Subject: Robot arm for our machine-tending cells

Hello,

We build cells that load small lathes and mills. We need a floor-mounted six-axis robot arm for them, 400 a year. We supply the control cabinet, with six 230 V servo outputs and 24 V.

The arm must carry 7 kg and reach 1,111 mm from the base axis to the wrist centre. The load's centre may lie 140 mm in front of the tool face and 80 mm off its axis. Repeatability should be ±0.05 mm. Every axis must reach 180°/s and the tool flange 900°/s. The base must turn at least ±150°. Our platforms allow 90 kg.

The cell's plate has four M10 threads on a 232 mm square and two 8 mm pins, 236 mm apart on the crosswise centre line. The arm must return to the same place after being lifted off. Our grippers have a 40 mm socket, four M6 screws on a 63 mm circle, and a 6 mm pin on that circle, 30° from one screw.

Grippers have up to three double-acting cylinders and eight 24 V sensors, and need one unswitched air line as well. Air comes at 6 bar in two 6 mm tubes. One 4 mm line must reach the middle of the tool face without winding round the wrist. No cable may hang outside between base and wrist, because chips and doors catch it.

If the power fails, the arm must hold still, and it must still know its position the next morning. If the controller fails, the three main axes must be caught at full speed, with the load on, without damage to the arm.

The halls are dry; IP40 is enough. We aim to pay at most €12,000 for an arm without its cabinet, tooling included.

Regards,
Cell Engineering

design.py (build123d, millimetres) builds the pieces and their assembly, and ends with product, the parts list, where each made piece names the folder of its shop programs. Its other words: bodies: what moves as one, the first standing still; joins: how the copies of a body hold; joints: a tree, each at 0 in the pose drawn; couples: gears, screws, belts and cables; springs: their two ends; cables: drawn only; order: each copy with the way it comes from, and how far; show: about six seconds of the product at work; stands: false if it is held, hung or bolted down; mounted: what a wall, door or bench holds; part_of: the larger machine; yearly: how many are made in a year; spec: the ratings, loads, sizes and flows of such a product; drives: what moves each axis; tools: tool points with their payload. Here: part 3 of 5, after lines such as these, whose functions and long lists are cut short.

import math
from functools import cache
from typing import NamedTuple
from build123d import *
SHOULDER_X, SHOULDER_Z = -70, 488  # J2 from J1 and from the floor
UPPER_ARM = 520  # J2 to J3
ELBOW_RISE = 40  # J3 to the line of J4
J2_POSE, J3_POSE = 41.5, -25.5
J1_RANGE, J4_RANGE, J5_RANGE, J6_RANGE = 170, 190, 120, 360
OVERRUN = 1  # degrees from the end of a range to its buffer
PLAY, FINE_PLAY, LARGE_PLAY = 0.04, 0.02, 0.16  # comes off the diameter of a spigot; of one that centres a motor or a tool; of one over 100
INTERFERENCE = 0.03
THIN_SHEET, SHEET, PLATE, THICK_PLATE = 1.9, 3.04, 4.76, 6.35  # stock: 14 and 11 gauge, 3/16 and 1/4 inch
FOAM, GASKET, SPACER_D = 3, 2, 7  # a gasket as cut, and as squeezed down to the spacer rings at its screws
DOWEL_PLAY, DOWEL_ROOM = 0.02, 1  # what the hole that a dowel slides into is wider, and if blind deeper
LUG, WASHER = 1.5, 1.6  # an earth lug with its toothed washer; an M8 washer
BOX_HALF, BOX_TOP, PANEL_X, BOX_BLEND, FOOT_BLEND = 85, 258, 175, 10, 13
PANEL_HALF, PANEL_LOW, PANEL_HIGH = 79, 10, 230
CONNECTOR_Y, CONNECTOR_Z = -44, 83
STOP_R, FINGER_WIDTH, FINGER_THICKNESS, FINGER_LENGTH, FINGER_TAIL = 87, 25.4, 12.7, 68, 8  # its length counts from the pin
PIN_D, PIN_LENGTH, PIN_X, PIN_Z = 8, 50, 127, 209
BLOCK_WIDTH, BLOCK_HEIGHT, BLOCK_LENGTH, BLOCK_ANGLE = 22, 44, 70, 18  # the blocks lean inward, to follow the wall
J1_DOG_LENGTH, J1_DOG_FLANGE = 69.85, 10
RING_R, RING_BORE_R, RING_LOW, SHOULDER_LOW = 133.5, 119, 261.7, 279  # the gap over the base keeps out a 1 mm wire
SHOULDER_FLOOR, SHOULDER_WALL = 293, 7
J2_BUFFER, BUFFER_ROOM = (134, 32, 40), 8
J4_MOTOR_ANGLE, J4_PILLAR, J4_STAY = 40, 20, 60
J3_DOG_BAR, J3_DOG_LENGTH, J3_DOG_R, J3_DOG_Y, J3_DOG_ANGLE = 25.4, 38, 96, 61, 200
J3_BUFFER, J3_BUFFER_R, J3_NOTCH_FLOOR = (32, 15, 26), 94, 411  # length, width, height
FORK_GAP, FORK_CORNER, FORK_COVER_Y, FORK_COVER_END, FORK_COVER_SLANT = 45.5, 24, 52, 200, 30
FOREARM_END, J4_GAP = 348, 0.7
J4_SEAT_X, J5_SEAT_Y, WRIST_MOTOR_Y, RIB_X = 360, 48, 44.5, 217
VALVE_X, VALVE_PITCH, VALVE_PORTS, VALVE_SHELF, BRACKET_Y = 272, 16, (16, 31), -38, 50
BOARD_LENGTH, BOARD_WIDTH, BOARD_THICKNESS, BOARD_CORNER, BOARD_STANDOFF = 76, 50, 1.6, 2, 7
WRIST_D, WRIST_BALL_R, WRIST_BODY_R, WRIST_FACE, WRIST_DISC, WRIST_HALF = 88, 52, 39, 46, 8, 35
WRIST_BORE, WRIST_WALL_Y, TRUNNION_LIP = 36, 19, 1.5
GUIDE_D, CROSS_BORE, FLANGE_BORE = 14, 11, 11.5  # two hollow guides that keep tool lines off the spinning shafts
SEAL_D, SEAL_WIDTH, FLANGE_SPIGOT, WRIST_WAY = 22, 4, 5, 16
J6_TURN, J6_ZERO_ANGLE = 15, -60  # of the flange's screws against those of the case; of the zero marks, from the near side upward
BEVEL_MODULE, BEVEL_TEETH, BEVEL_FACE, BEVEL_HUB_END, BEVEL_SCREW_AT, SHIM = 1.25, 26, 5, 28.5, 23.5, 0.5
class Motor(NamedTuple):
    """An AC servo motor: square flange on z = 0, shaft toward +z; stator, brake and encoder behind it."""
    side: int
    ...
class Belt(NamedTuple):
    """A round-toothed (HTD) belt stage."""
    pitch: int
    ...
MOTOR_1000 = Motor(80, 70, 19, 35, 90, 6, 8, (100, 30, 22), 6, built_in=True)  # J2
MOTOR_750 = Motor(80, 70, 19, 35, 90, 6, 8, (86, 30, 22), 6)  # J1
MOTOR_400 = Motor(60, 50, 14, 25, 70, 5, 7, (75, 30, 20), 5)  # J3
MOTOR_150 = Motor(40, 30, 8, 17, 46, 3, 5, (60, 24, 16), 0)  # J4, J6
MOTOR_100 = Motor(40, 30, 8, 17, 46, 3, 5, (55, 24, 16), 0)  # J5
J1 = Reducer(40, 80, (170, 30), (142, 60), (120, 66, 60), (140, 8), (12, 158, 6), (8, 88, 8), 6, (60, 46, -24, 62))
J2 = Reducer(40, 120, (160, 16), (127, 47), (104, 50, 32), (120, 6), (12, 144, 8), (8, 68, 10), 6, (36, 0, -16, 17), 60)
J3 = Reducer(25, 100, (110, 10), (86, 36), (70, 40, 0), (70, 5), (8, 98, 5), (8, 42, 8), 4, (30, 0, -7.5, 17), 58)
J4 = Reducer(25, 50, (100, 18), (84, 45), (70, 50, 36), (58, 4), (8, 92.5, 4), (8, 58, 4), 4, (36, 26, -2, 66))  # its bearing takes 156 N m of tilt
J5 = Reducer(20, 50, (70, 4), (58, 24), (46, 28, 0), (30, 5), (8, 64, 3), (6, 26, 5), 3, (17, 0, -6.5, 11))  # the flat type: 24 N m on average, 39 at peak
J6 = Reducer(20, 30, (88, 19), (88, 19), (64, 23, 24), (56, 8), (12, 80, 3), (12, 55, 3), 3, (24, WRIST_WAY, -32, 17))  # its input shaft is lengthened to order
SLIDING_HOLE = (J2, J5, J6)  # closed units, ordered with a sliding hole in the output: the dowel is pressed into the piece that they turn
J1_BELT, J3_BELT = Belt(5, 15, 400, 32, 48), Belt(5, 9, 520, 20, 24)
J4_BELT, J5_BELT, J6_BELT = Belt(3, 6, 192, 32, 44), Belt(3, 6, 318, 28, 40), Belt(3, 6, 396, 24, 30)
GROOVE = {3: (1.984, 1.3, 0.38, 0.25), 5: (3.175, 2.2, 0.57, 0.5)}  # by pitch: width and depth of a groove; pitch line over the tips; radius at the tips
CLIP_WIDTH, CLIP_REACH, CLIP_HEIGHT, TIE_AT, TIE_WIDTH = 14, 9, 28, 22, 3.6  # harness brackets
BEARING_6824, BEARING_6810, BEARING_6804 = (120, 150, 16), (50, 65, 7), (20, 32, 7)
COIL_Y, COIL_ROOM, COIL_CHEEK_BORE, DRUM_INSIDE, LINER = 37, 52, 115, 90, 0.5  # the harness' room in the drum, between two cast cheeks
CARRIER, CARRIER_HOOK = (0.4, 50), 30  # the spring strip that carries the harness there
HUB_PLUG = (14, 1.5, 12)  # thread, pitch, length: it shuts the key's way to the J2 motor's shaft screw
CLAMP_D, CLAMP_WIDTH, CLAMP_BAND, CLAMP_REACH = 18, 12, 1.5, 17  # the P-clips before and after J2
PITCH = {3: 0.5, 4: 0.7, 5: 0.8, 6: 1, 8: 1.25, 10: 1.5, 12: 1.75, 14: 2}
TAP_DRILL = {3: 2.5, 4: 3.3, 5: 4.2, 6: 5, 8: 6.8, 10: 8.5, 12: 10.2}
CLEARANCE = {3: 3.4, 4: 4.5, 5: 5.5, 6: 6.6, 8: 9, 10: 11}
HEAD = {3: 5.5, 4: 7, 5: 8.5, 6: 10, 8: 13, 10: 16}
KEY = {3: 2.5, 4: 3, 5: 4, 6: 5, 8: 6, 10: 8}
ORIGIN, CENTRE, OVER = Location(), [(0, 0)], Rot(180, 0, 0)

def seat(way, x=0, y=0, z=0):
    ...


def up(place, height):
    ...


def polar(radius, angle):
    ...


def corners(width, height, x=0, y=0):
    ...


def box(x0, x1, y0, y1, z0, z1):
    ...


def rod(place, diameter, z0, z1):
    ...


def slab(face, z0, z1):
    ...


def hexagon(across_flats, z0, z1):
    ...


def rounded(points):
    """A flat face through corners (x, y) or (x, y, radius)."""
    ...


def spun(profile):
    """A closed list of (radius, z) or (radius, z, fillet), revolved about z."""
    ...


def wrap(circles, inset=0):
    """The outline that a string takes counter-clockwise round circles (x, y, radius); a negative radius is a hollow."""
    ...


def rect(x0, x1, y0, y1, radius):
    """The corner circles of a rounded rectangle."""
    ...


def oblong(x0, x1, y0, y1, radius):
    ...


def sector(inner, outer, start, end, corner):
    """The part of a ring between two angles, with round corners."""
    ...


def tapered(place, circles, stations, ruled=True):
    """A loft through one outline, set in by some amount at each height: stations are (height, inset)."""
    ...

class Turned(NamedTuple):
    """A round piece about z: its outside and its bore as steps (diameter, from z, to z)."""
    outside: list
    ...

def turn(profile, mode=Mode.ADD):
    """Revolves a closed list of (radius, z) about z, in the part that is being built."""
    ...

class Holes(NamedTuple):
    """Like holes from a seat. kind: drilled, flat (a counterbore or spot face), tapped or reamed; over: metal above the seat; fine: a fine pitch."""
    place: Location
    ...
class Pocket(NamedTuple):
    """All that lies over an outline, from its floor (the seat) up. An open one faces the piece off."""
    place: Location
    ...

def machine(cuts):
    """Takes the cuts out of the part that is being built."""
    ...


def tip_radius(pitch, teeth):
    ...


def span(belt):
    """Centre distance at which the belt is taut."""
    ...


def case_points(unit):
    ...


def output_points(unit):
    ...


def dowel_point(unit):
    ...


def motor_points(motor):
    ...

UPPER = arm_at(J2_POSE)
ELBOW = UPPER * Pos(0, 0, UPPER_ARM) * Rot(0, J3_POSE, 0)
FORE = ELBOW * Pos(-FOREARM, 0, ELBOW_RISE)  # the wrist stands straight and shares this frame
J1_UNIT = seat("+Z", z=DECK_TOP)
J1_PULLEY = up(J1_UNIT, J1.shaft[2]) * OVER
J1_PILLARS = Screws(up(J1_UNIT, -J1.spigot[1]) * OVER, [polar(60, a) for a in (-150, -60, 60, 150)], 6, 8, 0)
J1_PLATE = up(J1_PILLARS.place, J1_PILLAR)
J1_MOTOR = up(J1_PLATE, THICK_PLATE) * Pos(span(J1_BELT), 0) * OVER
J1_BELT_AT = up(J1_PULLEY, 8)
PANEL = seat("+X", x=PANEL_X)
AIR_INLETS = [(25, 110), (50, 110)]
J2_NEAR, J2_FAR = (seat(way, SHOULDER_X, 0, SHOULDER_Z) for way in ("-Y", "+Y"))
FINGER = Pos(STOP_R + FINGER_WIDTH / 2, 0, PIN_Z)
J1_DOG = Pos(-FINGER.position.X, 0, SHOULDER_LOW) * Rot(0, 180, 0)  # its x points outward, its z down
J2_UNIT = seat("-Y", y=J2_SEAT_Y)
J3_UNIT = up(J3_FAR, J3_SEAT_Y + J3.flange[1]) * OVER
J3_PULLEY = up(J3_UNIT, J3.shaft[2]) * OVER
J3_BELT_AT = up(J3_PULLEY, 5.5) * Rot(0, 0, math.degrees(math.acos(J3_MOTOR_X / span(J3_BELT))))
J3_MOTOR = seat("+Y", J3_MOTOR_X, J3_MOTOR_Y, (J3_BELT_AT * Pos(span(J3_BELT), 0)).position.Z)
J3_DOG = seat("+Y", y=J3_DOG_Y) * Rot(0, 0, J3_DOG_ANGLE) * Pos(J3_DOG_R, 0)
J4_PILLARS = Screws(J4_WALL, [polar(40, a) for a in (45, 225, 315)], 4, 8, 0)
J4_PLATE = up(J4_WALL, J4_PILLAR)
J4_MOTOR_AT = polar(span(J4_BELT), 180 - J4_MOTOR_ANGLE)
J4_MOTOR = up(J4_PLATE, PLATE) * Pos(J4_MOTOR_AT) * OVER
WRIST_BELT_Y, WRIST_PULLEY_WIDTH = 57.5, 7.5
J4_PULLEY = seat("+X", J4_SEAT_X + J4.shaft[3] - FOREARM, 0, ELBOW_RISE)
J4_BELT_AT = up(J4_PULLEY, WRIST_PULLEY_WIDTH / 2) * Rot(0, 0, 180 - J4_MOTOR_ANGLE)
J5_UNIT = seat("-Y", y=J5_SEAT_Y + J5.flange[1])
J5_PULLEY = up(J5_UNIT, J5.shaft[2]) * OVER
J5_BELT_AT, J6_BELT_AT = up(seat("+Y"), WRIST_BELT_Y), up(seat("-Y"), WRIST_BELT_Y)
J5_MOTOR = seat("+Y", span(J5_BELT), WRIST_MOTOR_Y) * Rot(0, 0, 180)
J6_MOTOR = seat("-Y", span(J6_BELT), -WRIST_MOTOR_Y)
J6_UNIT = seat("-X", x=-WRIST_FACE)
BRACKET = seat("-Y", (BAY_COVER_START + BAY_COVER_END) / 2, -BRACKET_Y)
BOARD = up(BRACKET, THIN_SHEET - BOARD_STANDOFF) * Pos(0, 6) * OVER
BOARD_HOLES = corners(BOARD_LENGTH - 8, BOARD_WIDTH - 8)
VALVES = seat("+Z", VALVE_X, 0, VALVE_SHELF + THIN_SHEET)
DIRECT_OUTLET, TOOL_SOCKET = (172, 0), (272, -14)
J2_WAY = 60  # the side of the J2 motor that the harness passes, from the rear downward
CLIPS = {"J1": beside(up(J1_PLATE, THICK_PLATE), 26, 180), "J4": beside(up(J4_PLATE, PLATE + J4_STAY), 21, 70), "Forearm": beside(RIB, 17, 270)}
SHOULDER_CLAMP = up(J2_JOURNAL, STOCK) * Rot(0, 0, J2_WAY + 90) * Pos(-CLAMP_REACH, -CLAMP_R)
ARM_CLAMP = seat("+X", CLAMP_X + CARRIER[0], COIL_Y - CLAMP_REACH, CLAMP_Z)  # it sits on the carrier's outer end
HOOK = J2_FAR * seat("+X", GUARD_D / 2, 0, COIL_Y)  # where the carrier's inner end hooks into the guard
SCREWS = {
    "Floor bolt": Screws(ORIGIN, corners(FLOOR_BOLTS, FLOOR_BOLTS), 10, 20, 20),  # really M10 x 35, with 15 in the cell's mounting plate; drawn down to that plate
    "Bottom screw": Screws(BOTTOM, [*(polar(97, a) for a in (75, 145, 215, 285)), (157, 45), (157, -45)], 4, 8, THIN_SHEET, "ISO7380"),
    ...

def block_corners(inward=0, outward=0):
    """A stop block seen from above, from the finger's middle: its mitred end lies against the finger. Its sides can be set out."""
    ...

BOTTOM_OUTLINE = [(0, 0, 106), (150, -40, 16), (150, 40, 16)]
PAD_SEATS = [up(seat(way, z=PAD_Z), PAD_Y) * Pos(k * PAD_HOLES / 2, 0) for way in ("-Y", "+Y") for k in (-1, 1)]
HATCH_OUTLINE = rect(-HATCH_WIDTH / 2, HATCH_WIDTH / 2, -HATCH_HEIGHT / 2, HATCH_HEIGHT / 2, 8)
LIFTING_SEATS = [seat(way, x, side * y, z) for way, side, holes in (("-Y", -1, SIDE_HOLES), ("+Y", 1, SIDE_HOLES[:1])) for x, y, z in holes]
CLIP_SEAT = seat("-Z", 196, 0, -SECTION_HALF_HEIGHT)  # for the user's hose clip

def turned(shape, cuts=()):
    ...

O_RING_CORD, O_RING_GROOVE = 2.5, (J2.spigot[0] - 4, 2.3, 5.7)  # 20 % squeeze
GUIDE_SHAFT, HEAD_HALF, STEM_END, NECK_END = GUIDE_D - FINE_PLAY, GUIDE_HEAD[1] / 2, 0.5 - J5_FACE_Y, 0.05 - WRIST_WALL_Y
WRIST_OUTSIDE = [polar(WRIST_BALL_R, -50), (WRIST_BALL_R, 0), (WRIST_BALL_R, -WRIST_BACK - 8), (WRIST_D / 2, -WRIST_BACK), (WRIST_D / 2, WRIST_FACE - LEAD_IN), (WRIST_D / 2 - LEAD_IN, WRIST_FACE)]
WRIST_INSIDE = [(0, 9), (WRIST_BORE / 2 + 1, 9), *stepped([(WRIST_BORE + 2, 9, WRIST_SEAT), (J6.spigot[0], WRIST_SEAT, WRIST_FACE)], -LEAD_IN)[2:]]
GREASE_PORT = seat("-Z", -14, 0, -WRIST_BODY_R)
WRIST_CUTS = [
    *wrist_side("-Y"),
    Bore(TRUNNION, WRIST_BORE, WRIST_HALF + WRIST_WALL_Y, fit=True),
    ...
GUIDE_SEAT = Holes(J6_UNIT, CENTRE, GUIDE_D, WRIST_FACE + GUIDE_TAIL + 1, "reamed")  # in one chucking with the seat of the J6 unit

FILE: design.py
WRIST_JIG = [
    SCREWS["J6 case screw"].tapped(),
    Holes(GREASE_PORT, [*corners(20, 20), *CENTRE], 4, 6, "tapped"),  # the outer four for tool-line clips
    Holes(GREASE_PORT, CENTRE, TAP_DRILL[4], WRIST_BODY_R - WRIST_BORE / 2, through=True),
    Holes(J6_UNIT * Rot(0, 0, J6_ZERO_ANGLE) * seat("+X", WRIST_D / 2, 0, -WRIST_DISC / 2), CENTRE, 4, 6, "reamed", over=0.5),  # for the peg of the zeroing key
]


@cache
def wrist_blank():
    with BuildPart() as blank:
        with BuildSketch(Plane((0, 0, 0), (0, 1, 0), (0, 0, 1))):  # radius, and length along -x
            with BuildLine():
                RadiusArc(*WRIST_OUTSIDE[:2], -WRIST_BALL_R)
                Polyline(*WRIST_OUTSIDE[1:], *WRIST_INSIDE[::-1], (0, WRIST_OUTSIDE[0][1]), WRIST_OUTSIDE[0])
            make_face()
        revolve(axis=Axis.X)
    return blank.part


def make_wrist_housing():
    with BuildPart() as wrist:
        add(wrist_blank())
        machine([GUIDE_SEAT, *WRIST_CUTS, *WRIST_JIG])
    return wrist.part


# ---- driven pulleys
class Pulley(NamedTuple):
    belt: Belt
    blank: Turned
    teeth: tuple  # from z, to z
    cuts: list = []


def tip_d(belt):
    return round(2 * tip_radius(belt.pitch, belt.teeth), 2)


def cut_grooves(pitch, teeth, z0, z1):
    """Cuts the round-bottomed grooves of an HTD pulley into the part that is being built."""
    (width, depth, _, ease), tip = GROOVE[pitch], tip_radius(pitch, teeth)
    mouth = [(tip - ease, width / 2 + ease, -ease), (tip + 0.1, width / 2 + ease + 0.1, 0.1)]
    slot = slab(Face(wrap([(tip - depth + width / 2, 0, width / 2), *((x, -y, r) for x, y, r in mouth), *reversed(mouth)])), z0, z1)
    add([Rot(0, 0, k * 360 / teeth) * slot for k in range(teeth)], mode=Mode.SUBTRACT)


def face_pulley(belt, unit, width, bore, screws, place):
    """Sits over the end of a wave generator's shaft and is screwed to its face."""
    screws, shaft = screws.within(place), unit.shaft[0]
    blank = Turned([(shaft + 2.4, -1.5, 0), (tip_d(belt), 0, width)], [(shaft, -1.5, 0), (bore, 0, width)], 0.3)
    return Pulley(belt, blank, (0, width), [screws.sunk(width - screws.grip)] * (width > screws.grip) + [screws.clear()])


def toothed(pulley):
    with BuildPart() as piece:
        turn(pulley.blank.profile())
        cut_grooves(pulley.belt.pitch, pulley.belt.teeth, *pulley.teeth)
        machine(pulley.cuts)
    return piece.part


HALF_PULLEY = WRIST_PULLEY_WIDTH / 2
GEAR_FLAT = BEARING_6804[0] / 2 - 0.5  # each mitre gear is locked by two set screws, on two flats
GEAR_SEATS = [Rot(0, 0, angle) * seat("+Y", 0, GEAR_FLAT, BEVEL_SCREW_AT) for angle in (0, 90)]
GEAR_FLATS = [Pocket(place, oblong(-9, 9, -4, 4, 3.2), 5) for place in GEAR_SEATS]
SHAFT_TEETH = (WRIST_BELT_Y - HALF_PULLEY, WRIST_BELT_Y + HALF_PULLEY)
J1_WHEEL = face_pulley(J1_BELT, J1, J1_BELT.width + 1, J1.shaft[1], SCREWS["J1 pulley screw"], J1_PULLEY)
J3_WHEEL = face_pulley(J3_BELT, J3, J3_BELT.width + 1.5, 11, SCREWS["J3 pulley screw"], J3_PULLEY)
J4_WHEEL = face_pulley(J4_BELT, J4, WRIST_PULLEY_WIDTH, J4.shaft[1], SCREWS["J4 pulley screw"], J4_PULLEY)
BELL_RIM, BELL_TOP = (y - J5_PULLEY.position.Y for y in SHAFT_TEETH)  # it reaches back over the unit's input bearing, which takes the belt's pull
J5_WHEEL = Pulley(J5_BELT, Turned([(tip_d(J5_BELT), BELL_RIM, BELL_TOP)], [(J5.spigot[0] + 1, BELL_RIM, -1), (J5.shaft[0], -1, 0), (0, 0, BELL_TOP)], 0.3),
                  (BELL_RIM, BELL_TOP), [SCREWS["J5 pulley screw"].within(J5_PULLEY).clear()])
SEAL_AT = SHAFT_TEETH[1] - SEAL_WIDTH
J6_WHEEL = Pulley(J6_BELT, Turned([(BEARING_6804[0] + INTERFERENCE / 3, 14, FORK_COVER_Y), (BEARING_6804[0] + 3, FORK_COVER_Y, SHAFT_TEETH[0]), (tip_d(J6_BELT), *SHAFT_TEETH)],
                                  [(WRIST_WAY, 14, SEAL_AT), (SEAL_D, SEAL_AT, SHAFT_TEETH[1])], 0.3), SHAFT_TEETH, GEAR_FLATS)


def make_j1_pulley():
    return toothed(J1_WHEEL)


def make_j3_pulley():
    return toothed(J3_WHEEL)


def make_j4_pulley():
    return toothed(J4_WHEEL)


def make_j5_pulley():
    return toothed(J5_WHEEL)


def make_j6_pulley_shaft():
    return toothed(J6_WHEEL)


# ================================================================ end stops
FINGER_HOLE = Holes(seat("+X", x=FINGER_WIDTH / 2), CENTRE, PIN_D + 0.1, FINGER_WIDTH, through=True)


def make_stop_finger():
    with BuildPart() as finger:
        with BuildSketch(Plane.XY.offset(-FINGER_TAIL)):
            Rectangle(FINGER_WIDTH, FINGER_THICKNESS)
        extrude(amount=FINGER_TAIL + FINGER_LENGTH)
        machine([FINGER_HOLE])
    return finger.part


def dog_screw_holes(name, frame, top):
    screws = SCREWS[name].within(frame)
    return [screws.sunk(top - screws.place.position.Z - screws.grip), screws.clear()]


DOG_LEAN = 180 - J1_RANGE - OVERRUN  # the J1 dog's flanks meet the finger flat
DOG_FLANK = Pos(-FINGER.position.X, 0) * Rot(0, 0, DOG_LEAN) * Pos(FINGER.position.X, -FINGER_THICKNESS / 2)
J1_DOG_BLOCK = [(-FINGER_WIDTH / 2, -J1_DOG_LENGTH / 2, -J1_DOG_FLANGE), (FINGER_WIDTH / 2, J1_DOG_LENGTH / 2, SHOULDER_LOW - RING_LOW)]
J1_DOG_CUTS = [*(Pocket(ORIGIN, side * DOG_FLANK * oblong(-28, 32, 0, 40, 10)) for side in (ORIGIN, OVER)), *dog_screw_holes("J1 dog screw", J1_DOG, 0)]
J3_DOG_BLOCK = [(-J3_DOG_LENGTH / 2, -J3_DOG_BAR / 2, 0), (J3_DOG_LENGTH / 2, J3_DOG_BAR / 2, J3_DOG_BAR)]
J3_DOG_CUTS = dog_screw_holes("J3 dog screw", J3_DOG, J3_DOG_BAR)


def blank_of(block):
    return box(*(limit for pair in zip(*block) for limit in pair))


def milled(block, cuts):
    with BuildPart() as piece:
        add(blank_of(block))
        machine(cuts)
    return piece.part


def make_j1_dog():
    return milled(J1_DOG_BLOCK, J1_DOG_CUTS)


def make_j3_dog():
    return milled(J3_DOG_BLOCK, J3_DOG_CUTS)


# ================================================================ sheet pieces and the board
class Sheet(NamedTuple):
    """A flat piece on z = 0: what the laser cuts out of its outline, and the sets of screws that it is tapped for."""
    outline: Face
    thickness: float
    cut_outs: list
    tapped: list = []

    def face(self):
        return (self.outline - self.cut_outs).face()

    def threads(self):
        """Holes are drilled from the side that faces up."""
        spots = [[tuple((screws.place * Pos(p)).position)[:2] for p in screws.points] for screws in self.tapped]
        return [Holes(Pos(0, 0, self.thickness), points, screws.size, self.thickness, "tapped", True) for screws, points in zip(self.tapped, spots)]


def discs(points, diameter):
    return [Pos(p) * Face(Wire.make_circle(diameter / 2)) for p in points]


def holes_for(name):
    return discs(SCREWS[name].points, CLEARANCE[SCREWS[name].size])


def slots_for(name, travel, angle=0):
    """Slots that let a motor plate slide to tension its belt."""
    r = CLEARANCE[SCREWS[name].size] / 2
    return [Pos(p) * Rot(0, 0, angle) * Face(wrap([(-travel, 0, r), (travel, 0, r)])) for p in SCREWS[name].points]


def pilot_hole(motor, at=(0, 0)):
    return discs([at], motor.pilot + 0.3)


def flat(sheet):
    with BuildPart() as piece:
        extrude(sheet.face(), sheet.thickness, (0, 0, 1))
        machine(sheet.threads())
    return piece.part


def within(frame, *names):
    return [SCREWS[name].within(frame) for name in names]


PANEL_OUTLINE, LID_OUTLINE = oblong(-PANEL_HALF, PANEL_HALF, PANEL_LOW, PANEL_HIGH, 3), oblong(2, 134, -70, 70, 8)
CONNECTOR_PLATE = Sheet(PANEL_OUTLINE, PLATE, [*holes_for("Panel screw"), *discs(AIR_INLETS, 12.2), Pos(CONNECTOR_Y, CONNECTOR_Z) * oblong(-17.5, 17.5, -41, 41, 3)],
                        within(PANEL, "Connector screw", "Battery screw", "Panel earth screw"))
PANEL_GASKET = Sheet(PANEL_OUTLINE, FOAM, [*discs(SCREWS["Panel screw"].points, SPACER_D), oblong(-65, 65, PANEL_LOW + 15, PANEL_HIGH - 15, 4)])
BOTTOM_PLATE = Sheet(Face(wrap(BOTTOM_OUTLINE, 1)), THIN_SHEET, holes_for("Bottom screw"))
SHOULDER_LID = Sheet(LID_OUTLINE, THIN_SHEET, holes_for("Shoulder lid screw"))
HATCH_LID = Sheet(Face(wrap(HATCH_OUTLINE)), THIN_SHEET, holes_for("Hatch screw"))
LID_GASKET = Sheet(LID_OUTLINE, FOAM, [*discs(SCREWS["Shoulder lid screw"].points, SPACER_D), oblong(12, 124, -57, 57, 20)])
J1_MOTOR_PLATE = Sheet(Face(wrap([(*J1_PILLARS.points[0], 12), (*J1_PILLARS.points[1], 12), (span(J1_BELT) + 33, -33, 9), (span(J1_BELT) + 33, 33, 9), *((*p, 12) for p in J1_PILLARS.points[2:])])),
                       THICK_PLATE, [*slots_for("J1 plate screw", 2), *discs(CENTRE, 38), *pilot_hole(MOTOR_750, (span(J1_BELT), 0))], within(J1_PLATE, "J1 motor screw", "J1 bracket screw"))
J3_MOTOR_PLATE = Sheet(oblong(-49, 49, -35, 35, 9), THICK_PLATE, [*slots_for("J3 plate screw", 2, 90), *pilot_hole(MOTOR_400)], within(J3_MOTOR, "J3 motor screw"))
J4_MOTOR_PLATE = Sheet(Face(wrap([(*J4_PILLARS.points[0], 8), *((J4_MOTOR_AT[0] + x, J4_MOTOR_AT[1] + y, 5) for x, y in ((15, 15), (-15, 15), (-15, -15))), *((*p, 8) for p in J4_PILLARS.points[1:])])),
                       PLATE, [*slots_for("J4 plate screw", 1.5, -J4_MOTOR_ANGLE), *discs(CENTRE, 26), *pilot_hole(MOTOR_150, J4_MOTOR_AT)], within(J4_PLATE, "J4 motor screw", "J4 bracket screw"))
WRIST_MOTOR_PLATE = Sheet(oblong(-24, 24, -36.5, 36.5, 6), SHEET, [*slots_for("J5 plate screw", 1.5), *pilot_hole(MOTOR_100)], within(J5_MOTOR, "J5 motor screw"))
IO_BOARD = Sheet(oblong(-BOARD_LENGTH / 2, BOARD_LENGTH / 2, -BOARD_WIDTH / 2, BOARD_WIDTH / 2, BOARD_CORNER), BOARD_THICKNESS, discs(BOARD_HOLES, 3.2))


def make_connector_plate():
    return flat(CONNECTOR_PLATE)


def make_panel_gasket():
    return flat(PANEL_GASKET)


def make_bottom_plate():
    return flat(BOTTOM_PLATE)


def make_shoulder_lid():
    return flat(SHOULDER_LID)


def make_hatch_lid():
    return flat(HATCH_LID)


def make_lid_gasket():
    return flat(LID_GASKET)


def make_j1_motor_plate():
    return flat(J1_MOTOR_PLATE)


def make_j3_motor_plate():
    return flat(J3_MOTOR_PLATE)


def make_j4_motor_plate():
    return flat(J4_MOTOR_PLATE)


def make_wrist_motor_plate():
    return flat(WRIST_MOTOR_PLATE)


def make_io_board():
    return flat(IO_BOARD)


class Bracket(NamedTuple):
    """Thin sheet with one square bend. The foot lies on z = 0 and ends at x = 0, where the bend begins; the leg rises from it, its x upward."""
    foot: Sheet
    leg: Sheet
    width: float

    LEG = Location((2 * THIN_SHEET, 0, 2 * THIN_SHEET), (0, -90, 0))  # inside radius: one thickness


def bent(bracket):
    with BuildPart() as piece:
        add([flat(bracket.foot), bracket.LEG * flat(bracket.leg)])
        revolve(Plane.YZ * Pos(0, THIN_SHEET / 2) * Face.make_rect(bracket.width, THIN_SHEET), Axis((0, 0, 2 * THIN_SHEET), (0, -1, 0)), 90)
    return piece.part


def tongue(length, width, radius):
    """From the bend at x = 0 to a rounded end."""
    return rounded([(0, -width / 2), (length, -width / 2, radius), (length, width / 2, radius), (0, width / 2)])


def seen(frame, place, points):
    return [tuple((frame.inverse() * place * Pos(p)).position)[:2] for p in points]


CLIP_BEND, TIE_NOTCH = CLIP_REACH - THIN_SHEET, TIE_AT - 2 * THIN_SHEET
HARNESS_BRACKET = Bracket(Sheet(tongue(-CLIP_BEND - 6, CLIP_WIDTH, 3), THIN_SHEET, discs([(-CLIP_BEND, 0)], CLEARANCE[4])),
                          Sheet(tongue(CLIP_HEIGHT - 2 * THIN_SHEET, CLIP_WIDTH, 2), THIN_SHEET, [Pos(TIE_NOTCH, y) * Face.make_rect(TIE_WIDTH + 0.6, 4) for y in (-CLIP_WIDTH / 2, CLIP_WIDTH / 2)]), CLIP_WIDTH)
SHELF = up(BRACKET, THIN_SHEET) * Pos(0, VALVE_SHELF + 2 * THIN_SHEET) * Rot(180, 0, 90)  # the valve bracket's frame
SHELF_WIDTH, SHELF_FOOT, SHELF_LEG = 84, 49 - VALVE_SHELF - 2 * THIN_SHEET, 80
SHELF_HOLES = seen(SHELF * Bracket.LEG, SCREWS["Manifold screw"].place, SCREWS["Manifold screw"].points)
VALVE_BRACKET = Bracket(Sheet(tongue(-SHELF_FOOT, SHELF_WIDTH, 6), THIN_SHEET, [*discs(seen(SHELF, BRACKET, SCREWS["Bracket screw"].points), CLEARANCE[3]), *discs(seen(SHELF, BOARD, BOARD_HOLES), 4.2)]),
                        Sheet(tongue(SHELF_LEG, SHELF_WIDTH, 6), THIN_SHEET, [Pos(18, 0) * oblong(-8, 8, -25, 25, 4), *discs(SHELF_HOLES, CLEARANCE[3])]), SHELF_WIDTH)


def make_harness_bracket():
    return bent(HARNESS_BRACKET)


def make_valve_bracket():
    return bent(VALVE_BRACKET)


# ================================================================ bought parts
def thread(place, size, length, male=False):
    """A thread that begins at a seat and runs into the metal under it."""
    return {"male": male, "d": size, "pitch": PITCH[size], "from": list(place.position), "to": list(up(place, -length).position)}


def threads_of(sets):
    return [thread(holes.place * Pos(p), holes.d, holes.depth) for holes in sets for p in holes.points]


def ring(inside, outside, z0, z1):
    return spun([(inside / 2, z0), (outside / 2, z0), (outside / 2, z1), (inside / 2, z1)])


def whole(first, *more, less=()):
    with BuildPart() as part:
        add([first, *more])
        if less:
            add(less, mode=Mode.SUBTRACT)
    return part.part

# ---- fasteners
@cache
def make_screw(standard, size, length):
    if standard == "ISO4026":
        return whole(spun([(0, 0), (size / 2, 0), (size / 2, 0.12 * size - length), (0.38 * size, -length), (0, -length)]), less=[hexagon(size / 2, -size / 2, 0)])
    if standard == "ISO7380":
        r, height, key = 0.95 * size, 0.55 * size, KEY[size] - 0.5
        head = [(r, 0), (r, 0.2 * height), (0.8 * r, 0.7 * height), (0.5 * r, height)]
    else:
        r, height, key = HEAD[size] / 2, size, KEY[size]
        head = [(r, 0), (r, 0.9 * height), (r - 0.1 * height, height)]
    return whole(spun([(0, -length), (size / 2, -length), (size / 2, 0), *head, (0, height)]), less=[hexagon(key, 0.45 * height, height)])


def screws(name):
    """The screws of a set, in place in their link."""
    kind = SCREWS[name]
    return [up(kind.place, kind.grip) * Pos(p) * make_screw(kind.standard, kind.size, kind.length) for p in kind.points]


def make_dowel(diameter, length):
    return turned(Turned([(diameter, 0, length)], [(0, 0, length)], diameter / 10))


def make_lock_nut():
    return whole(hexagon(18, 0, 6), less=[rod(ORIGIN, 12, 0, 6)])


def make_pillar(size, length):
    return whole(hexagon(HEAD[size], 0, length), rod(ORIGIN, size, -8, 0), less=[rod(ORIGIN, size, length - 12, length)])


def make_stop_pin():
    """Its outer end is tapped for a puller."""
    return turned(Turned([(PIN_D, -PIN_LENGTH, 0)], [(0, -PIN_LENGTH, -8), (TAP_DRILL[5], -8, 0)]))


def make_hub_plug():
    size, _, length = HUB_PLUG
    return whole(rod(ORIGIN, size, -length, 0), rod(ORIGIN, size + 5, 0, 4), less=[hexagon(6, -3, 4)])


def make_zero_plug(diameter, length):
    """Soft cord that shuts a zeroing hole under a cover, drawn as squeezed; an awl lifts it out."""
    return whole(rod(ORIGIN, diameter, -length, 0))


def make_tie_plug():
    return whole(rod(ORIGIN, 6, 0, 1), rod(ORIGIN, 3, -4, 0))


def make_stop_block():
    return whole(slab(rounded(block_corners()), -BLOCK_HEIGHT / 2, BLOCK_HEIGHT / 2))


def make_j2_buffer():
    with BuildPart() as buffer:
        Box(*J2_BUFFER, align=(Align.CENTER, Align.CENTER, Align.MIN))
        fillet(buffer.edges().filter_by(Axis.X).group_by(Axis.Z)[-1], 5)
    return buffer.part


def make_j3_buffer():
    length, width, height = J3_BUFFER
    return whole(box(-length / 2, length / 2, -width / 2, width / 2, 0, height))


def washers(name):
    """Where the washers lie under a set of screws."""
    return [up(SCREWS[name].place, SCREWS[name].grip - WASHER) * Pos(p) for p in SCREWS[name].points]


LUG_TONGUE = Pos(5, 0) * Rot(0, -45, 0)


def make_earth_lug():
    """A crimped ring terminal on its toothed washer; its barrel is bent up. It takes two earth wires, or the doubled end of one."""
    return whole(rod(ORIGIN, 8, 0, LUG), box(0, 5, -2, 2, 0, LUG), LUG_TONGUE * box(0, 3, -2, 2, 0, LUG), LUG_TONGUE * box(3, 10, -2, 2, 0, 4), less=[rod(ORIGIN, 4.3, 0, LUG)])


EARTHED = {"Panel": ("base", 180), "Base": ("base", 0), "Shoulder": ("shoulder", -90), "Arm": ("upper arm", 90), "Elbow": ("elbow", 180), "Forearm": ("forearm", 0)}  # link, turn of the lug
EARTH_LUGS = {name: SCREWS[f"{name} earth screw"].place * Rot(0, 0, angle) for name, (_, angle) in EARTHED.items()}
# set screws that shut the tapped holes for lifting gear, clips and the grease gun while these are not in use: link, size, length, seats
PLUGS = {"Pad plug": (ORIGIN, 10, 10, PAD_SEATS), "Lifting plug": (ELBOW, 8, 8, LIFTING_SEATS), "Clip plug": (FORE, 5, 5, [CLIP_SEAT]), "Grease plug": (FORE, 4, 4, [GREASE_PORT])}


def plugs(name):
    link, size, length, seats = PLUGS[name]
    return [link * up(place, -0.5) * make_screw("ISO4026", size, length) for place in seats]


def make_bearing_ring(bearing, outer):
    """In the large bearings the row of balls is one torus that goes with the inner ring"""
    bore, outside, width = bearing
    split, ball = bore + 0.32 * (outside - bore), 0.1 * (outside - bore)
    with BuildPart() as race:
        turn(Turned([(outside if outer else split, 0, width)], [(split + 0.06 if outer else bore, 0, width)], 0.3).profile())
        if bearing is not BEARING_6804:
            with Locations((0, 0, width / 2)):
                Torus(split / 2, ball + 0.02 * outer, mode=Mode.SUBTRACT if outer else Mode.ADD)
    return race.part


def make_wave_washer(wave):
    """As fitted; the crests are drawn 0.2 into the ring that they press."""
    (thickness, width), steps = wave.strip, 4 * wave.waves
    heights = {360 * k / steps: (wave.fitted + 0.2 - thickness) * math.sin(math.pi * k / 4) ** 2 - wave.fitted for k in range(steps)}
    edges = [Spline([(*polar(r, angle), z) for angle, z in heights.items()], periodic=True).edge() for r in (wave.bore / 2 - 0.25 - width, wave.bore / 2 - 0.25)]
    return whole(Solid.extrude(Face.make_surface_from_curves(*edges), (0, 0, thickness)))


def make_guide_seal():
    return whole(ring(GUIDE_SHAFT, SEAL_D, 0, SEAL_WIDTH), less=[ring(GUIDE_D + 2, SEAL_D - 2, 0, SEAL_WIDTH - 1.5)])


def make_o_ring():
    with BuildPart() as o_ring:
        Torus((O_RING_GROOVE[0] + O_RING_CORD) / 2, O_RING_CORD / 2)
    return o_ring.part


# ---- servo motors
def shaft_top(motor):
    """From the axis to the back of the key, or to the flat."""
    return motor.shaft / 2 + (0.4 * motor.key or -0.5)


def keyway(motor, z0, z1):
    return [box(0, shaft_top(motor) + 0.2, -motor.key / 2 - 0.01, motor.key / 2 + 0.01, z0, z1)] if motor.key else []


def make_stator(motor):
    half, length = motor.side / 2, motor.lengths[0]
    corner = motor.circle / 2 - HEAD[motor.screw] / 2 - 1  # leaves the key a way to the screws
    frame = box(-half, half, -half, half, -length, 0) & Rot(0, 0, 45) * box(-corner, corner, -corner, corner, -length, 0)
    if motor.built_in:
        frame = rod(ORIGIN, motor.side - 2, -length, 0) + socket_body(motor)
    return whole(frame, slab(oblong(-half, half, -half, half, 0.11 * motor.side), -motor.flange, 0), rod(ORIGIN, motor.pilot - FINE_PLAY, 0, 2.5),
                 less=[rod(ORIGIN, half + 1, 4 - length, -motor.flange - 2), rod(ORIGIN, motor.shaft + 0.06, -length, 3),
                       *(rod(Pos(p), CLEARANCE[motor.screw], -motor.flange, 0) for p in motor_points(motor))])


def rotor_threads(motor):
    return [Holes(Pos(0, 0, motor.shaft_length), CENTRE, 6, 15, "tapped")] if motor.built_in else []


def make_rotor(motor):
    stator, brake, encoder = motor.lengths
    with BuildPart() as rotor:
        add([rod(ORIGIN, motor.shaft - 0.02, -stator - brake - encoder / 2, motor.shaft_length), rod(ORIGIN, motor.side / 2, 4.05 - stator, -motor.flange - 2.05)])
        if motor.key:
            add(box(motor.shaft / 3 + 1, shaft_top(motor), -motor.key / 2, motor.key / 2, 5, motor.shaft_length))
        else:
            add(box(shaft_top(motor), motor.shaft, -5, 5, 3, motor.shaft_length), mode=Mode.SUBTRACT)
        machine(rotor_threads(motor))
    return rotor.part


def socket(motor):
    """The middle of the keyed socket for a motor's cable."""
    return Pos(0, motor.side / 2 + 3, -motor.flange - 8 if motor.built_in else -motor.lengths[0] - motor.lengths[1] / 2)


def socket_body(motor):
    return socket(motor) * box(-7, 7, -6, 3, -8, 8)


def make_brake(motor):
    stator, brake, _ = motor.lengths
    return whole(ring(motor.shaft + 1, motor.side - 2, -stator - brake, -stator), *[socket_body(motor)] * (not motor.built_in))


def make_encoder(motor):
    front, back, r = -sum(motor.lengths[:2]), -sum(motor.lengths), motor.side / 2 - 3
    return whole(spun([(0, back), (r, back, 3), (r, front), (r - 4, front), (r - 4, back + 5), (0, back + 5)]))


# ---- strain-wave units
def inner_ring_back(unit):
    return unit.output[1] - max(2.5 * unit.output_holes[2], 0.4 * unit.output[1])


def rollers(unit, gap=0):
    """The square track of the crossed-roller bearing."""
    back, front, r = inner_ring_back(unit), unit.body[1] - 2, unit.output[0] / 2
    half, z = min(unit.body[0] / 2 - r - 3, (front - back) / 2 - 0.5) + gap, (front + back) / 2
    return spun([(r - half, z), (r, z - half), (r + half, z), (r, z + half)])


CASE_THREADS = {J1: [J1_PILLARS.within(J1_UNIT).tapped()], J2: [SCREWS["J2 flange screw"].within(J2_UNIT).tapped()]}
WAVE_THREADS = {unit: [SCREWS[f"{name} pulley screw"].within(place).tapped()] for unit, name, place in ((J1, "J1", J1_UNIT), (J3, "J3", J3_UNIT), (J4, "J4", up(J4_PULLEY, -J4.shaft[3])), (J5, "J5", J5_UNIT))}
DOWEL_DEPTH, DOWEL_LENGTH = 5, {J1: 16, J2: 28, J3: 14, J4: 14, J5: 10, J6: 10}


def output_threads(unit):
    return [Holes(Pos(0, 0, unit.output[1]), output_points(unit), unit.output_holes[2], 2.1 * unit.output_holes[2], "tapped", True)]


def dowel_seat(unit):
    return Pos(*dowel_point(unit), unit.output[1] - DOWEL_DEPTH)


def make_reducer_case(unit):
    """Circular spline and the bearing's outer ring."""
    back, front, thickness, split = -unit.spigot[1], unit.body[1], unit.flange[1], inner_ring_back(unit)
    outside = [step for step in ((unit.spigot[0] - PLAY, back, 0), (unit.flange[0], 0, thickness), (unit.body[0] - PLAY, thickness, front)) if step[2] > step[1]]
    bore = [(unit.shaft[0] + 4, back, back + 1.2), (unit.shaft[0] + 0.02, back + 1.2, 2), (2.54 * unit.size, 2, split + 0.4), (unit.output[0] + 0.02, split + 0.4, front - 2), (unit.output[0] + 3, front - 2, front)]
    with BuildPart() as case:
        turn(Turned(outside, bore, 0.3).profile())
        add([rollers(unit), *(rod(Pos(p), CLEARANCE[unit.case_holes[2]], 0, thickness) for p in case_points(unit))], mode=Mode.SUBTRACT)
        if unit is J2:  # the pilot of the motor flange
            turn(Turned([(MOTOR_1000.pilot - FINE_PLAY, back - 6, back + 0.5)], [(unit.shaft[0] + 4, back - 6, back + 0.5)], 0.3).profile())
        machine(CASE_THREADS.get(unit, []))
    return case.part


def make_reducer_output(unit):
    """Flexspline and the bearing's inner ring."""
    (d, face, bore), split, cup = unit.output, inner_ring_back(unit) + 0.2, 2.54 * unit.size - 0.2
    play, room = (DOWEL_PLAY, DOWEL_ROOM) if unit in SLIDING_HOLE else (0, 0)
    with BuildPart() as output:
        turn(Turned([(cup, 2.2, split), (d - PLAY, split, face)], [(cup - 2, 2.2, split - 1), (bore, split - 1, face)], 0.3).profile())
        add([rollers(unit, 0.03), rod(dowel_seat(unit), unit.dowel + play, -room, DOWEL_DEPTH)], mode=Mode.SUBTRACT)
        machine(output_threads(unit))
    return output.part


def make_wave_generator(unit):
    (d, bore, start, end), cam_end = unit.shaft, 2.4 + unit.size / 4
    with BuildPart() as wave:
        turn(Turned([(d - PLAY, start, 2.4), (2.54 * unit.size - 2.3, 2.4, cam_end), (d - PLAY, cam_end, end)], [(bore, start, end)], 0.3).profile())
        if unit is J2:  # keyed straight on its motor
            tip = end - SCREWS["J2 wave screw"].grip
            add([rod(ORIGIN, MOTOR_1000.shaft, start, tip), rod(ORIGIN, CLEARANCE[6], tip, end), *keyway(MOTOR_1000, start, tip)], mode=Mode.SUBTRACT)
        if unit is J6:  # the seat of the mitre gear, with its shoulder and flats
            add(ring(BEARING_6804[0] - FINE_PLAY, d + 1, start, BEVEL_HUB_END + SHIM - WRIST_FACE), mode=Mode.SUBTRACT)
            machine([cut._replace(place=Pos(0, 0, -WRIST_FACE) * cut.place) for cut in GEAR_FLATS])
        machine(WAVE_THREADS.get(unit, []))
    return wave.part


def make_roller_ring(unit):
    return whole(rollers(unit))


def make_lip_seal(unit):
    return whole(ring(unit.output[0] - PLAY, unit.output[0] + 3, unit.body[1] - 2, unit.body[1] - 0.3))


# ---- belts and the motors' pulleys
class Stage(NamedTuple):
    """A belt stage. at: the middle of the belt on the driven pulley, with x toward the motor."""
    belt: Belt
    motor: Motor
    motor_at: Location
    at: Location

    def teeth(self):
        """Where the teeth of the motor's pulley begin and end, from the motor's flange."""
        middle = (self.motor_at.inverse() * self.at).position.Z
        return middle - self.belt.width / 2 - 0.6, middle + self.belt.width / 2 + 0.6

    def set_screw(self):
        """Its size, length and seat: the tip bears on the key or the flat."""
        size, length = (4, 6) if self.motor.key else (3, 4)
        return size, length, seat("+X", shaft_top(self.motor) + length, 0, self.teeth()[0] - size)


J1_STAGE, J3_STAGE = Stage(J1_BELT, MOTOR_750, J1_MOTOR, J1_BELT_AT), Stage(J3_BELT, MOTOR_400, J3_MOTOR, J3_BELT_AT)
J4_STAGE, J5_STAGE, J6_STAGE = Stage(J4_BELT, MOTOR_150, J4_MOTOR, J4_BELT_AT), Stage(J5_BELT, MOTOR_100, J5_MOTOR, J5_BELT_AT), Stage(J6_BELT, MOTOR_150, J6_MOTOR, J6_BELT_AT)


def make_motor_pulley(stage):
    (pitch, *_, teeth, _), (z0, z1), (size, length, place) = stage.belt, stage.teeth(), stage.set_screw()
    tip, hub, start = 2 * tip_radius(pitch, teeth), 2 * (shaft_top(stage.motor) + length) + 0.5, z0 - 2 * size + 0.4
    with BuildPart() as pulley:
        turn(Turned([(hub, start, z0 - 0.7), (tip + 3, z0 - 0.7, z0), (tip, z0, z1), (tip + 3, z1, z1 + 0.7)], [(stage.motor.shaft, start, z1 + 0.7)], 0.2).profile())
        cut_grooves(pitch, teeth, z0, z1)
        add([rod(place, size, -length - 2, 1), *keyway(stage.motor, start, z1 + 1)], mode=Mode.SUBTRACT)
    return pulley.part


def pulley_screw(stage):
    size, length, place = stage.set_screw()
    return stage.motor_at * place * make_screw("ISO4026", size, length)


def make_belt(belt):
    """Its back; the teeth lie in the pulleys' grooves"""
    wheels = [(0, 0, tip_d(belt) / 2 + 0.01), (span(belt), 0, tip_radius(belt.pitch, belt.motor_teeth) + 0.01)]
    with BuildPart() as loop:
        extrude(Face(wrap(wheels, -0.35 * belt.pitch), [wrap(wheels)]), belt.width / 2, both=True)
    return loop.part


BEVEL_SCREWS = [up(place, 4) for place in GEAR_SEATS]


def make_bevel_gear():
    """A straight mitre gear, with the apex of its cones at the origin."""
    m, bore = BEVEL_MODULE, BEARING_6804[0] / 2
    cone = m * BEVEL_TEETH / math.sqrt(2)
    toe = 1 - BEVEL_FACE / cone

    def on_back_cone(height, scale=1):
        return scale * (cone + height) / math.sqrt(2), scale * (cone - height) / math.sqrt(2)

    def flank(height, side):
        r, pressure = cone + height, math.radians(20)
        lean = math.acos(min(1, cone * math.cos(pressure) / r))
        angle = (math.pi * m / 4 + 0.05) / cone + math.tan(lean) - lean - math.tan(pressure) + pressure
        return r * math.cos(angle) - cone, side * r * math.sin(angle), 0

    left, right = (Edge.make_three_point_arc(*(flank(side * h * m, side) for h in (-1.25, 0, 1.25))) for side in (1, -1))
    section = Wire([left, Edge.make_line(left @ 1, right @ 0), right, Edge.make_line(right @ 1, left @ 0)])
    gap = Solid.make_loft([Rot(0, 45, 0) * Pos(0, 0, k * cone) * section.scale(k, (0, 0, 0)) for k in (toe - 0.05, 1.05)], True)
    back, inner = on_back_cone(-1.8 * m), on_back_cone(-1.8 * m, toe)
    with BuildPart() as gear:
        turn([(bore, inner[1]), inner, on_back_cone(m, toe), on_back_cone(m), back, (bore + 4.2, back[1]), (bore + 4.2, BEVEL_HUB_END), (bore, BEVEL_HUB_END)])
        add([*(Rot(0, 0, k * 360 / BEVEL_TEETH) * gap for k in range(BEVEL_TEETH)), *(rod(place, 4, -6, 1) for place in BEVEL_SCREWS)], mode=Mode.SUBTRACT)
    return gear.part


# ---- connector at the base: size 16B, fixing holes 103 x 32
HOOD_HALF, HOOD_LENGTH, HOUSING_TOP, HOOD_TOP, GLAND_PITCH, GLAND_TOP, CABLE_D = 21.5, 93, 29, 84, 42, 112, 17
LEVER_PIVOT, LEVER_CATCH, LEVER_PIN = (27, 13), (25, 38), 5  # a lever turns on two studs of the housing, and hooks over two of the hood
MODULE_PLACES = (2, 1, 1)  # of the frame's four: motor phases; brakes and 24 V; screened signals


def lever_studs(y, z):
    return [rod(seat("+X", 0, side * y, z), LEVER_PIN, *ends) for side in (-1, 1) for ends in ((-HOOD_HALF - 3, 2 - HOOD_HALF), (HOOD_HALF - 2, HOOD_HALF + 3))]


def make_connector_housing():
    walls = [slab(oblong(-HOOD_HALF, HOOD_HALF, -half, half, 4), 0, top) for half, top in ((56.5, 5), (HOOD_LENGTH / 2, HOUSING_TOP))]
    joints = [box(-17, 17, y - 0.3, y + 0.3, -10, -7) for y in (20 * sum(MODULE_PLACES[:k]) - 40 for k in (1, 2))]
    return whole(*walls, slab(oblong(-17, 17, -40, 40, 3), -10, 0), *lever_studs(*LEVER_PIVOT), less=[*joints, *(rod(Pos(p), CLEARANCE[4], 0, 5) for p in SCREWS["Connector screw"].points)])


def make_connector_hood():
    outline = rect(-HOOD_HALF, HOOD_HALF, -HOOD_LENGTH / 2, HOOD_LENGTH / 2, 7)
    return whole(tapered(ORIGIN, outline, [(HOUSING_TOP, 0), (HOUSING_TOP + 14, 0), (HOUSING_TOP + 16, 1), (HOOD_TOP - 20, 1.5), (HOOD_TOP - 19, 0.3), (HOOD_TOP - 3, 0.3), (HOOD_TOP, 4)]), *lever_studs(*LEVER_CATCH),
                 less=[slab(oblong(-17, 17, -42, 42, 4), HOUSING_TOP, HOOD_TOP - 6)])


def make_connector_lever():
    cheek = Face(wrap([(22, 13, 6), (44, 10, 5), (60, 12, 6), (46, 34, 5), (26, 42, 6), (22, 27, -6)])) - discs([LEVER_PIVOT, LEVER_CATCH], LEVER_PIN + 0.1)
    return whole(*(seat("+X") * slab(cheek, x, x + 1.5) for x in (-HOOD_HALF - 1.5, HOOD_HALF)), seat("+X") * slab(oblong(57, 70, 3, 19, 4), -HOOD_HALF - 1.5, HOOD_HALF + 1.5))


def make_gland():
    length = GLAND_TOP - HOOD_TOP
    return whole(hexagon(33, 0, 6), hexagon(33, 9, 19), spun([(0, 0), (15.5, 0), (15.5, length, 7), (0, length)]), less=[rod(ORIGIN, CABLE_D, 6, length)])


def make_controller_cable():
    """The first span of a cable to the controller, as it droops from its gland."""
    with BuildPart() as cable:
        with BuildLine(Plane.YZ):
            straight = Line((0, 6), (0, 50))
            JernArc(straight @ 1, straight % 1, 140, 48)
        with BuildSketch(Plane.XY.offset(6)):
            Circle(CABLE_D / 2)
        sweep()
        add(rod(ORIGIN, CABLE_D + 3, GLAND_TOP - HOOD_TOP, 50))  # anti-kink sleeve
    return cable.part


CELL_D, CELL_LENGTH, CELL_PITCH = 14.3, 50.3, 19  # size AA
CELLS = [seat("+Y", k * CELL_PITCH, -CELL_LENGTH / 2, 3 + CELL_D / 2) for k in (-1, 0, 1)]


def make_cell():
    return whole(spun([(0, 0), (CELL_D / 2, 0), (CELL_D / 2, CELL_LENGTH - 1.2), (2.5, CELL_LENGTH - 1.2), (2.5, CELL_LENGTH), (0, CELL_LENGTH)]))


def make_battery_holder():
    end = CELL_LENGTH / 2
    return whole(box(-39, 39, -end - 1.5, end + 1.5, 0, 3), *(box(-28, 28, y, y + 1.5, 0, 15) for y in (-end - 1.5, end)), *(rod(place, CELL_D + 2.4, 15, 35) & box(-30, 30, -30, 30, 0, 13) for place in CELLS),
                 less=[*(rod(place, CELL_D, 0, CELL_LENGTH) for place in CELLS), *(rod(Pos(p), CLEARANCE[3], 0, 3) for p in SCREWS["Battery screw"].points)])


# ---- air and tool lines
def make_fitting(size, shank, across_flats, height, bore):
    """A push-in fitting or a socket, screwed into a wall."""
    return whole(hexagon(across_flats, 0, height / 2), rod(ORIGIN, size, -shank, 0), rod(ORIGIN, across_flats - 1, 0, height), less=[rod(ORIGIN, bore, -shank, height)])


MANIFOLD_TOP, VALVE_TOP, MANIFOLD_INLET, MANIFOLD_FOOT = 14, 32, (30, -7), 5
MANIFOLD_THREADS = SCREWS["Manifold screw"].within(VALVES).tapped(MANIFOLD_FOOT)


def make_manifold():
    return whole(box(-24, 24, -12, 38, 0, MANIFOLD_TOP), box(-33, 33, 3, 13, 0, MANIFOLD_FOOT), box(24, 36, -12, -2, 0, MANIFOLD_TOP),
                 less=[*MANIFOLD_THREADS.solids(), rod(Pos(MANIFOLD_INLET), 6, 4, MANIFOLD_TOP)])


def make_valve():
    return whole(box(-7.5, 7.5, -14, 38, MANIFOLD_TOP, VALVE_TOP - 4), *(rod(Pos(0, y), 9, MANIFOLD_TOP, VALVE_TOP) for y in VALVE_PORTS), less=[rod(Pos(0, y), 4, VALVE_TOP - 6, VALVE_TOP) for y in VALVE_PORTS])


def round_bundle(radius):
    return [(2 * THIN_SHEET + radius, 0, radius)]


J4_STRAND = 2 * THIN_SHEET + 19  # the J4 motor's strand is tied with those that go on
J4_BUNDLE = [(2 * THIN_SHEET + 8.6, -0.05, 8.6), (J4_STRAND, 0, 2.5), (2 * THIN_SHEET + 8.6, 0.05, 8.6)]


def make_cable_tie(bundle):
    """Round the waist of a harness bracket and the cables, which are circles (x, y, radius) in the bracket's frame."""
    waist = [(THIN_SHEET, k * (CLIP_WIDTH / 2 - 2), 0.05) for k in (1, -1)]
    with BuildPart() as tie:
        extrude(Pos(0, 0, TIE_AT) * Face(wrap([*waist, *bundle], -1), [wrap([*waist, *bundle])]), TIE_WIDTH / 2, both=True)
    return tie.part


CLAMP_LOOP = seat("+Y", CLAMP_REACH, 0, CLAMP_D / 2 + CLAMP_BAND)


def make_harness_clip():
    """A rubber-lined P-clip; its loop stands on the seat, beside its screw."""
    return whole(CLAMP_LOOP * ring(CLAMP_D, CLAMP_D + 2 * CLAMP_BAND, -CLAMP_WIDTH / 2, CLAMP_WIDTH / 2), slab(oblong(-5, CLAMP_REACH - 1, -CLAMP_WIDTH / 2, CLAMP_WIDTH / 2, 2), 0, CLAMP_BAND),
                 less=[rod(ORIGIN, CLEARANCE[4], 0, CLAMP_BAND)])


def make_j2_liner():
    """It lies on the drum's cast wall, from the rear wall round to the front one."""
    return whole(slab(sector(DRUM_INSIDE - LINER, DRUM_INSIDE, -20, 240, 0.1), 3 - COIL_ROOM / 2, COIL_ROOM / 2 - 3))


# ================================================================ harness
# A motor's or the board's strand is a loose hank of ETFE cores and screened pairs, with no jacket, greased where it rubs; the plugs are fitted after it is drawn in.
# Between two holds it lies untwisted at the middle of the joint's travel: J3 twists 500 mm of it by 131 degrees each way, J4 290 mm by 190.
# Each strand: diameter, colour, its place in the round bundle, its place across the flat one
STRANDS = {
    "J2": (7, "orange rubber", (-9, 8), -20.5, (-3.3, 4.7)), "J4": (5, "orange rubber", (-10.2, -2), -14.4, (-6.7, -0.2)), "valve air": (6, "blue plastic", polar(4.8, 162), -8.8, (-3.8, -4.9)),
    "J5": (5, "orange rubber", polar(4.8, 234), -3.2, (1.4, -6.5)), "bus": (4, "grey rubber", polar(4.8, 90), 1.4, (1.7, 7)), "J6": (5, "orange rubber", polar(4.8, 306), 6, (5.6, -3.7)),
    "tool air": (6, "blue plastic", polar(4.8, 18), 11.6, (0.8, -1)), "J3": (6, "orange rubber", (10.7, -2), 17.8, (5.2, 3.4)), "earth": (3, "green rubber", (0, 0), 22.5, (7.7, -0.3)),
}  # packed they are 18.4 across, so a clip of 18 squeezes them
LINKS = {"base": ORIGIN, "shoulder": ORIGIN, "upper arm": UPPER, "elbow": ELBOW, "forearm": FORE}
RIBBON_R, FAN_Y = 49, 82  # between the J2 motor's guard and the bore of its journal
# In the drum the strands lie side by side on a strip of spring steel, loosely laced to it, and with it make a clock spring that opens by itself. They are 1375 long:
# from one buffer squeezed to the other J2 winds them between 2.7 and 3.4 turns, for which they need 1345 and have room for 1410
COIL_R, COIL_PITCH, COIL_START, COIL_TURNS = 84, 8.7, J2_POSE + 15, 2.925
RIBBON_HALF, LACING, LACING_PITCH = 3.8, (0.5, 3), 0.3  # half the ribbon's thickness, with play; the lacing tape; turns from one loop of it to the next


def point(link, at, heading):
    """A point of a cable and its direction there, given in a link's frame."""
    place = LINKS[link] * Pos(at)
    return [link, list(place.position), list(((place * Pos(heading)).position - place.position).normalized())]


def station(link, at, heading, across, flat=0, packed=False):
    """Where the whole bundle passes: round (loose or packed), spread flat, or on the way between."""
    plane = Plane(at, Vector(heading).cross(Vector(across)).cross(Vector(heading)), heading)
    spots = {name: (Vector(tight if packed else loose), Vector(side, 0)) for name, (_, _, loose, side, tight) in STRANDS.items()}
    return {name: point(link, plane.from_local_coords(bunched + (spread - bunched) * flat), heading) for name, (bunched, spread) in spots.items()}


def through_clip(link, place, way, across):
    """The packed bundle at both faces of a P-clip."""
    loop = Plane(place * CLAMP_LOOP)
    return [station(link, loop.origin + loop.z_dir * way * z, loop.z_dir * way, across, packed=True) for z in (-CLAMP_WIDTH / 2, CLAMP_WIDTH / 2)]


def past_j2_motor(radius, y, heading):
    """The strands side by side on an arc round the J2 axis."""
    spots = {name: polar(radius, math.degrees(across / radius) - J2_WAY) for name, (*_, across, _) in STRANDS.items()}
    return {name: point("shoulder", (SHOULDER_X + x, y, SHOULDER_Z + z), heading) for name, (x, z) in spots.items()}


def into_coil(bend):
    """The ribbon fans round, flat on the guard, from the J2 axis' direction on to its girth; bend: how far it has turned."""
    out, (along, round_about) = {}, polar(1, bend)
    for name, (*_, across, _) in STRANDS.items():
        radius = FAN_Y - COIL_Y - across
        place = J2_FAR * Rot(0, 0, J2_WAY - math.degrees((across + radius * (1 - along)) / RIBBON_R)) * Pos(RIBBON_R, 0, FAN_Y - radius * round_about)
        out[name] = point("shoulder", place.position, (place * Pos(0, -round_about, -along)).position - place.position)
    return out


def coil_at(turns):
    """The ribbon's middle, that far round from the guard: x runs along it, y along the J2 axis, z outward. In its first turn it lifts off the guard."""
    lift, left = COIL_R - COIL_PITCH * COIL_TURNS - RIBBON_R, max(0, 1 - turns)
    radius, rise = COIL_R - COIL_PITCH * (COIL_TURNS - turns) - lift * left ** 2, COIL_PITCH + 2 * lift * left
    return Rot(0, -COIL_START - 360 * turns, 0) * Pos(radius, COIL_Y) * Rot(0, 90 + math.degrees(math.atan(rise / math.tau / radius)), 0) * Rot(0, 0, 180)


COIL = [coil_at(COIL_TURNS * k / 36) for k in range(37)]


def make_j2_carrier():
    """As it lies in the drum: hooked through the guard's wall, and held at its outer end under the P-clip."""
    (thickness, width), hook, clamp, half = CARRIER, UPPER.inverse() * HOOK, ARM_CLAMP * Rot(0, 0, 90), CARRIER_HOOK / 2
    path = [hook * Pos(thickness, 0, thickness + 0.1) * Rot(0, 0, 180), *(up(place, -RIBBON_HALF) for place in COIL), clamp * Pos(-14, 0)]
    faces = []
    for depth in (0, -thickness):
        places = [Plane(up(place, depth)) for place in path]
        flat = [(plane.origin.X, COIL_Y, plane.origin.Z) for plane in places]
        spiral = Edge.make_spline([Vector(p) for p in flat], [plane.x_dir for plane in places])
        faces.append([spiral, Edge.make_line(spiral @ 1, spiral @ 1 + Z * 26)])
    ends = [Edge.make_line(faces[0][k] @ k, faces[1][k] @ k) for k in (0, 1)]
    tape, reach = LACING[0], RIBBON_HALF + thickness / 2
    loop = box(-LACING[1] / 2, LACING[1] / 2, -width / 2, width / 2, -reach, RIBBON_HALF + tape) - box(-5, 5, tape - width / 2, width / 2 - tape, -5, RIBBON_HALF)
    with BuildPart() as carrier:
        extrude(Face(Wire([*faces[0], *faces[1], *ends])), width / 2, Y, both=True)
        add([hook * box(0, thickness, -half, half, -3.7, thickness), hook * box(-4, thickness, -half, half, -3.7, thickness - 3.7)])
        add([coil_at(k * LACING_PITCH) * loop for k in range(1, int(COIL_TURNS / LACING_PITCH) + 1)])
        add(rod(ARM_CLAMP, CLEARANCE[4], -1, 1), mode=Mode.SUBTRACT)
    return carrier.part


def plug(link, motor_at, motor, side):
    """A cable's end at one face of a motor's socket."""
    mouth = motor_at * socket(motor) * Pos(Vector(side) * (7 if side[0] else 3 if side[1] else 8))
    return point(link, mouth.position, (motor_at * socket(motor)).position - mouth.position)

def at_board(x, y):
    return point("forearm", (BOARD * Pos(x, y, BOARD_THICKNESS + 6)).position, (0, -1, 0))


X, Y, Z = Vector(1, 0, 0), Vector(0, 1, 0), Vector(0, 0, 1)
INSERT_X = PANEL_X + PLATE - 10
AT_INSERT = station("base", (INSERT_X, CONNECTOR_Y, CONNECTOR_Z), -X, Z, 1)
# Every lead from the connector plate lies in a slack loop in the base, so that the plate comes out by 100, still wired, for a change of the cells
TO_J1 = [
    station("base", (105, -56, CONNECTOR_Z), -X, Z, 1),
    station("base", (0, -68, 72), (-1, 0, -0.1), Z, 0.3),
    station("base", (-44, -26, 70), (0.25, 0.9, 0.3), Z),
    station("base", (0, 0, 136), Z, (0.7, -0.7, 0)),
    station("shoulder", (0, 0, SHOULDER_FLOOR), Z, X),
]
TO_J2 = [
    *TO_J1,
    station("shoulder", (-2, 42, 328), Y, X, packed=True),
    station("shoulder", (4, 84, 321), Y, X, packed=True),
    station("shoulder", (4, 116, 353), (-0.25, 0, 1), X, packed=True),
    *through_clip("shoulder", SHOULDER_CLAMP, 1, X),
    past_j2_motor(RIBBON_R + 23, 129, (-math.cos(math.radians(J2_WAY)), 0, math.sin(math.radians(J2_WAY)))),
    past_j2_motor(RIBBON_R, 104, -Y),
    *(into_coil(bend) for bend in (0, 30, 60)),
]
TO_CLIP = [*(station("upper arm", place.position, Plane(place).x_dir, Y, 1) for place in COIL), *through_clip("upper arm", ARM_CLAMP, 1, Y)]
TO_J3 = [
    station("upper arm", (52, -68, 282), (-0.3, -0.6, 0.75), (0.7, 0.7, 0), 0.4),
    station("upper arm", (32, -100, 345), Z, X, 1),
    station("upper arm", (0, -103, 455), Z, X, 1),
    station("upper arm", (0, -103, UPPER_ARM - 28), Z, X, 0.6),
    station("upper arm", (0, -74, UPPER_ARM), Y, X),
    station("elbow", (0, -52, 0), Y, X),
]
TO_J4 = [
    station("elbow", (12, -12, -14), (0.65, 0.7, -0.25), (0.7, -0.7, 0)),
    station("elbow", (41, 9, 10), (0, 0.15, 1), -Y),
    station("elbow", (up(CLIPS["J4"], TIE_AT).position.X, 0, ELBOW_RISE), -X, -Y),
    station("forearm", (FOREARM_END - 4, 0, 0), -X, -Y),
    station("forearm", (RIB_X + TIE_AT, 0, 2.5), -X, -Y),
]
VALVE_XS = [VALVE_X + k * VALVE_PITCH for k in (-1, 0, 1)]
TIES = {name: place * Pos(CLIP_BEND, 0) for name, place in CLIPS.items()}  # where the harness brackets stand
BUS_PLUG, TOOL_PLUG, VALVE_PLUGS = (22, -4), (TOOL_SOCKET[0] - BRACKET.position.X, -19), [(x - BRACKET.position.X, 17) for x in VALVE_XS]  # on the board
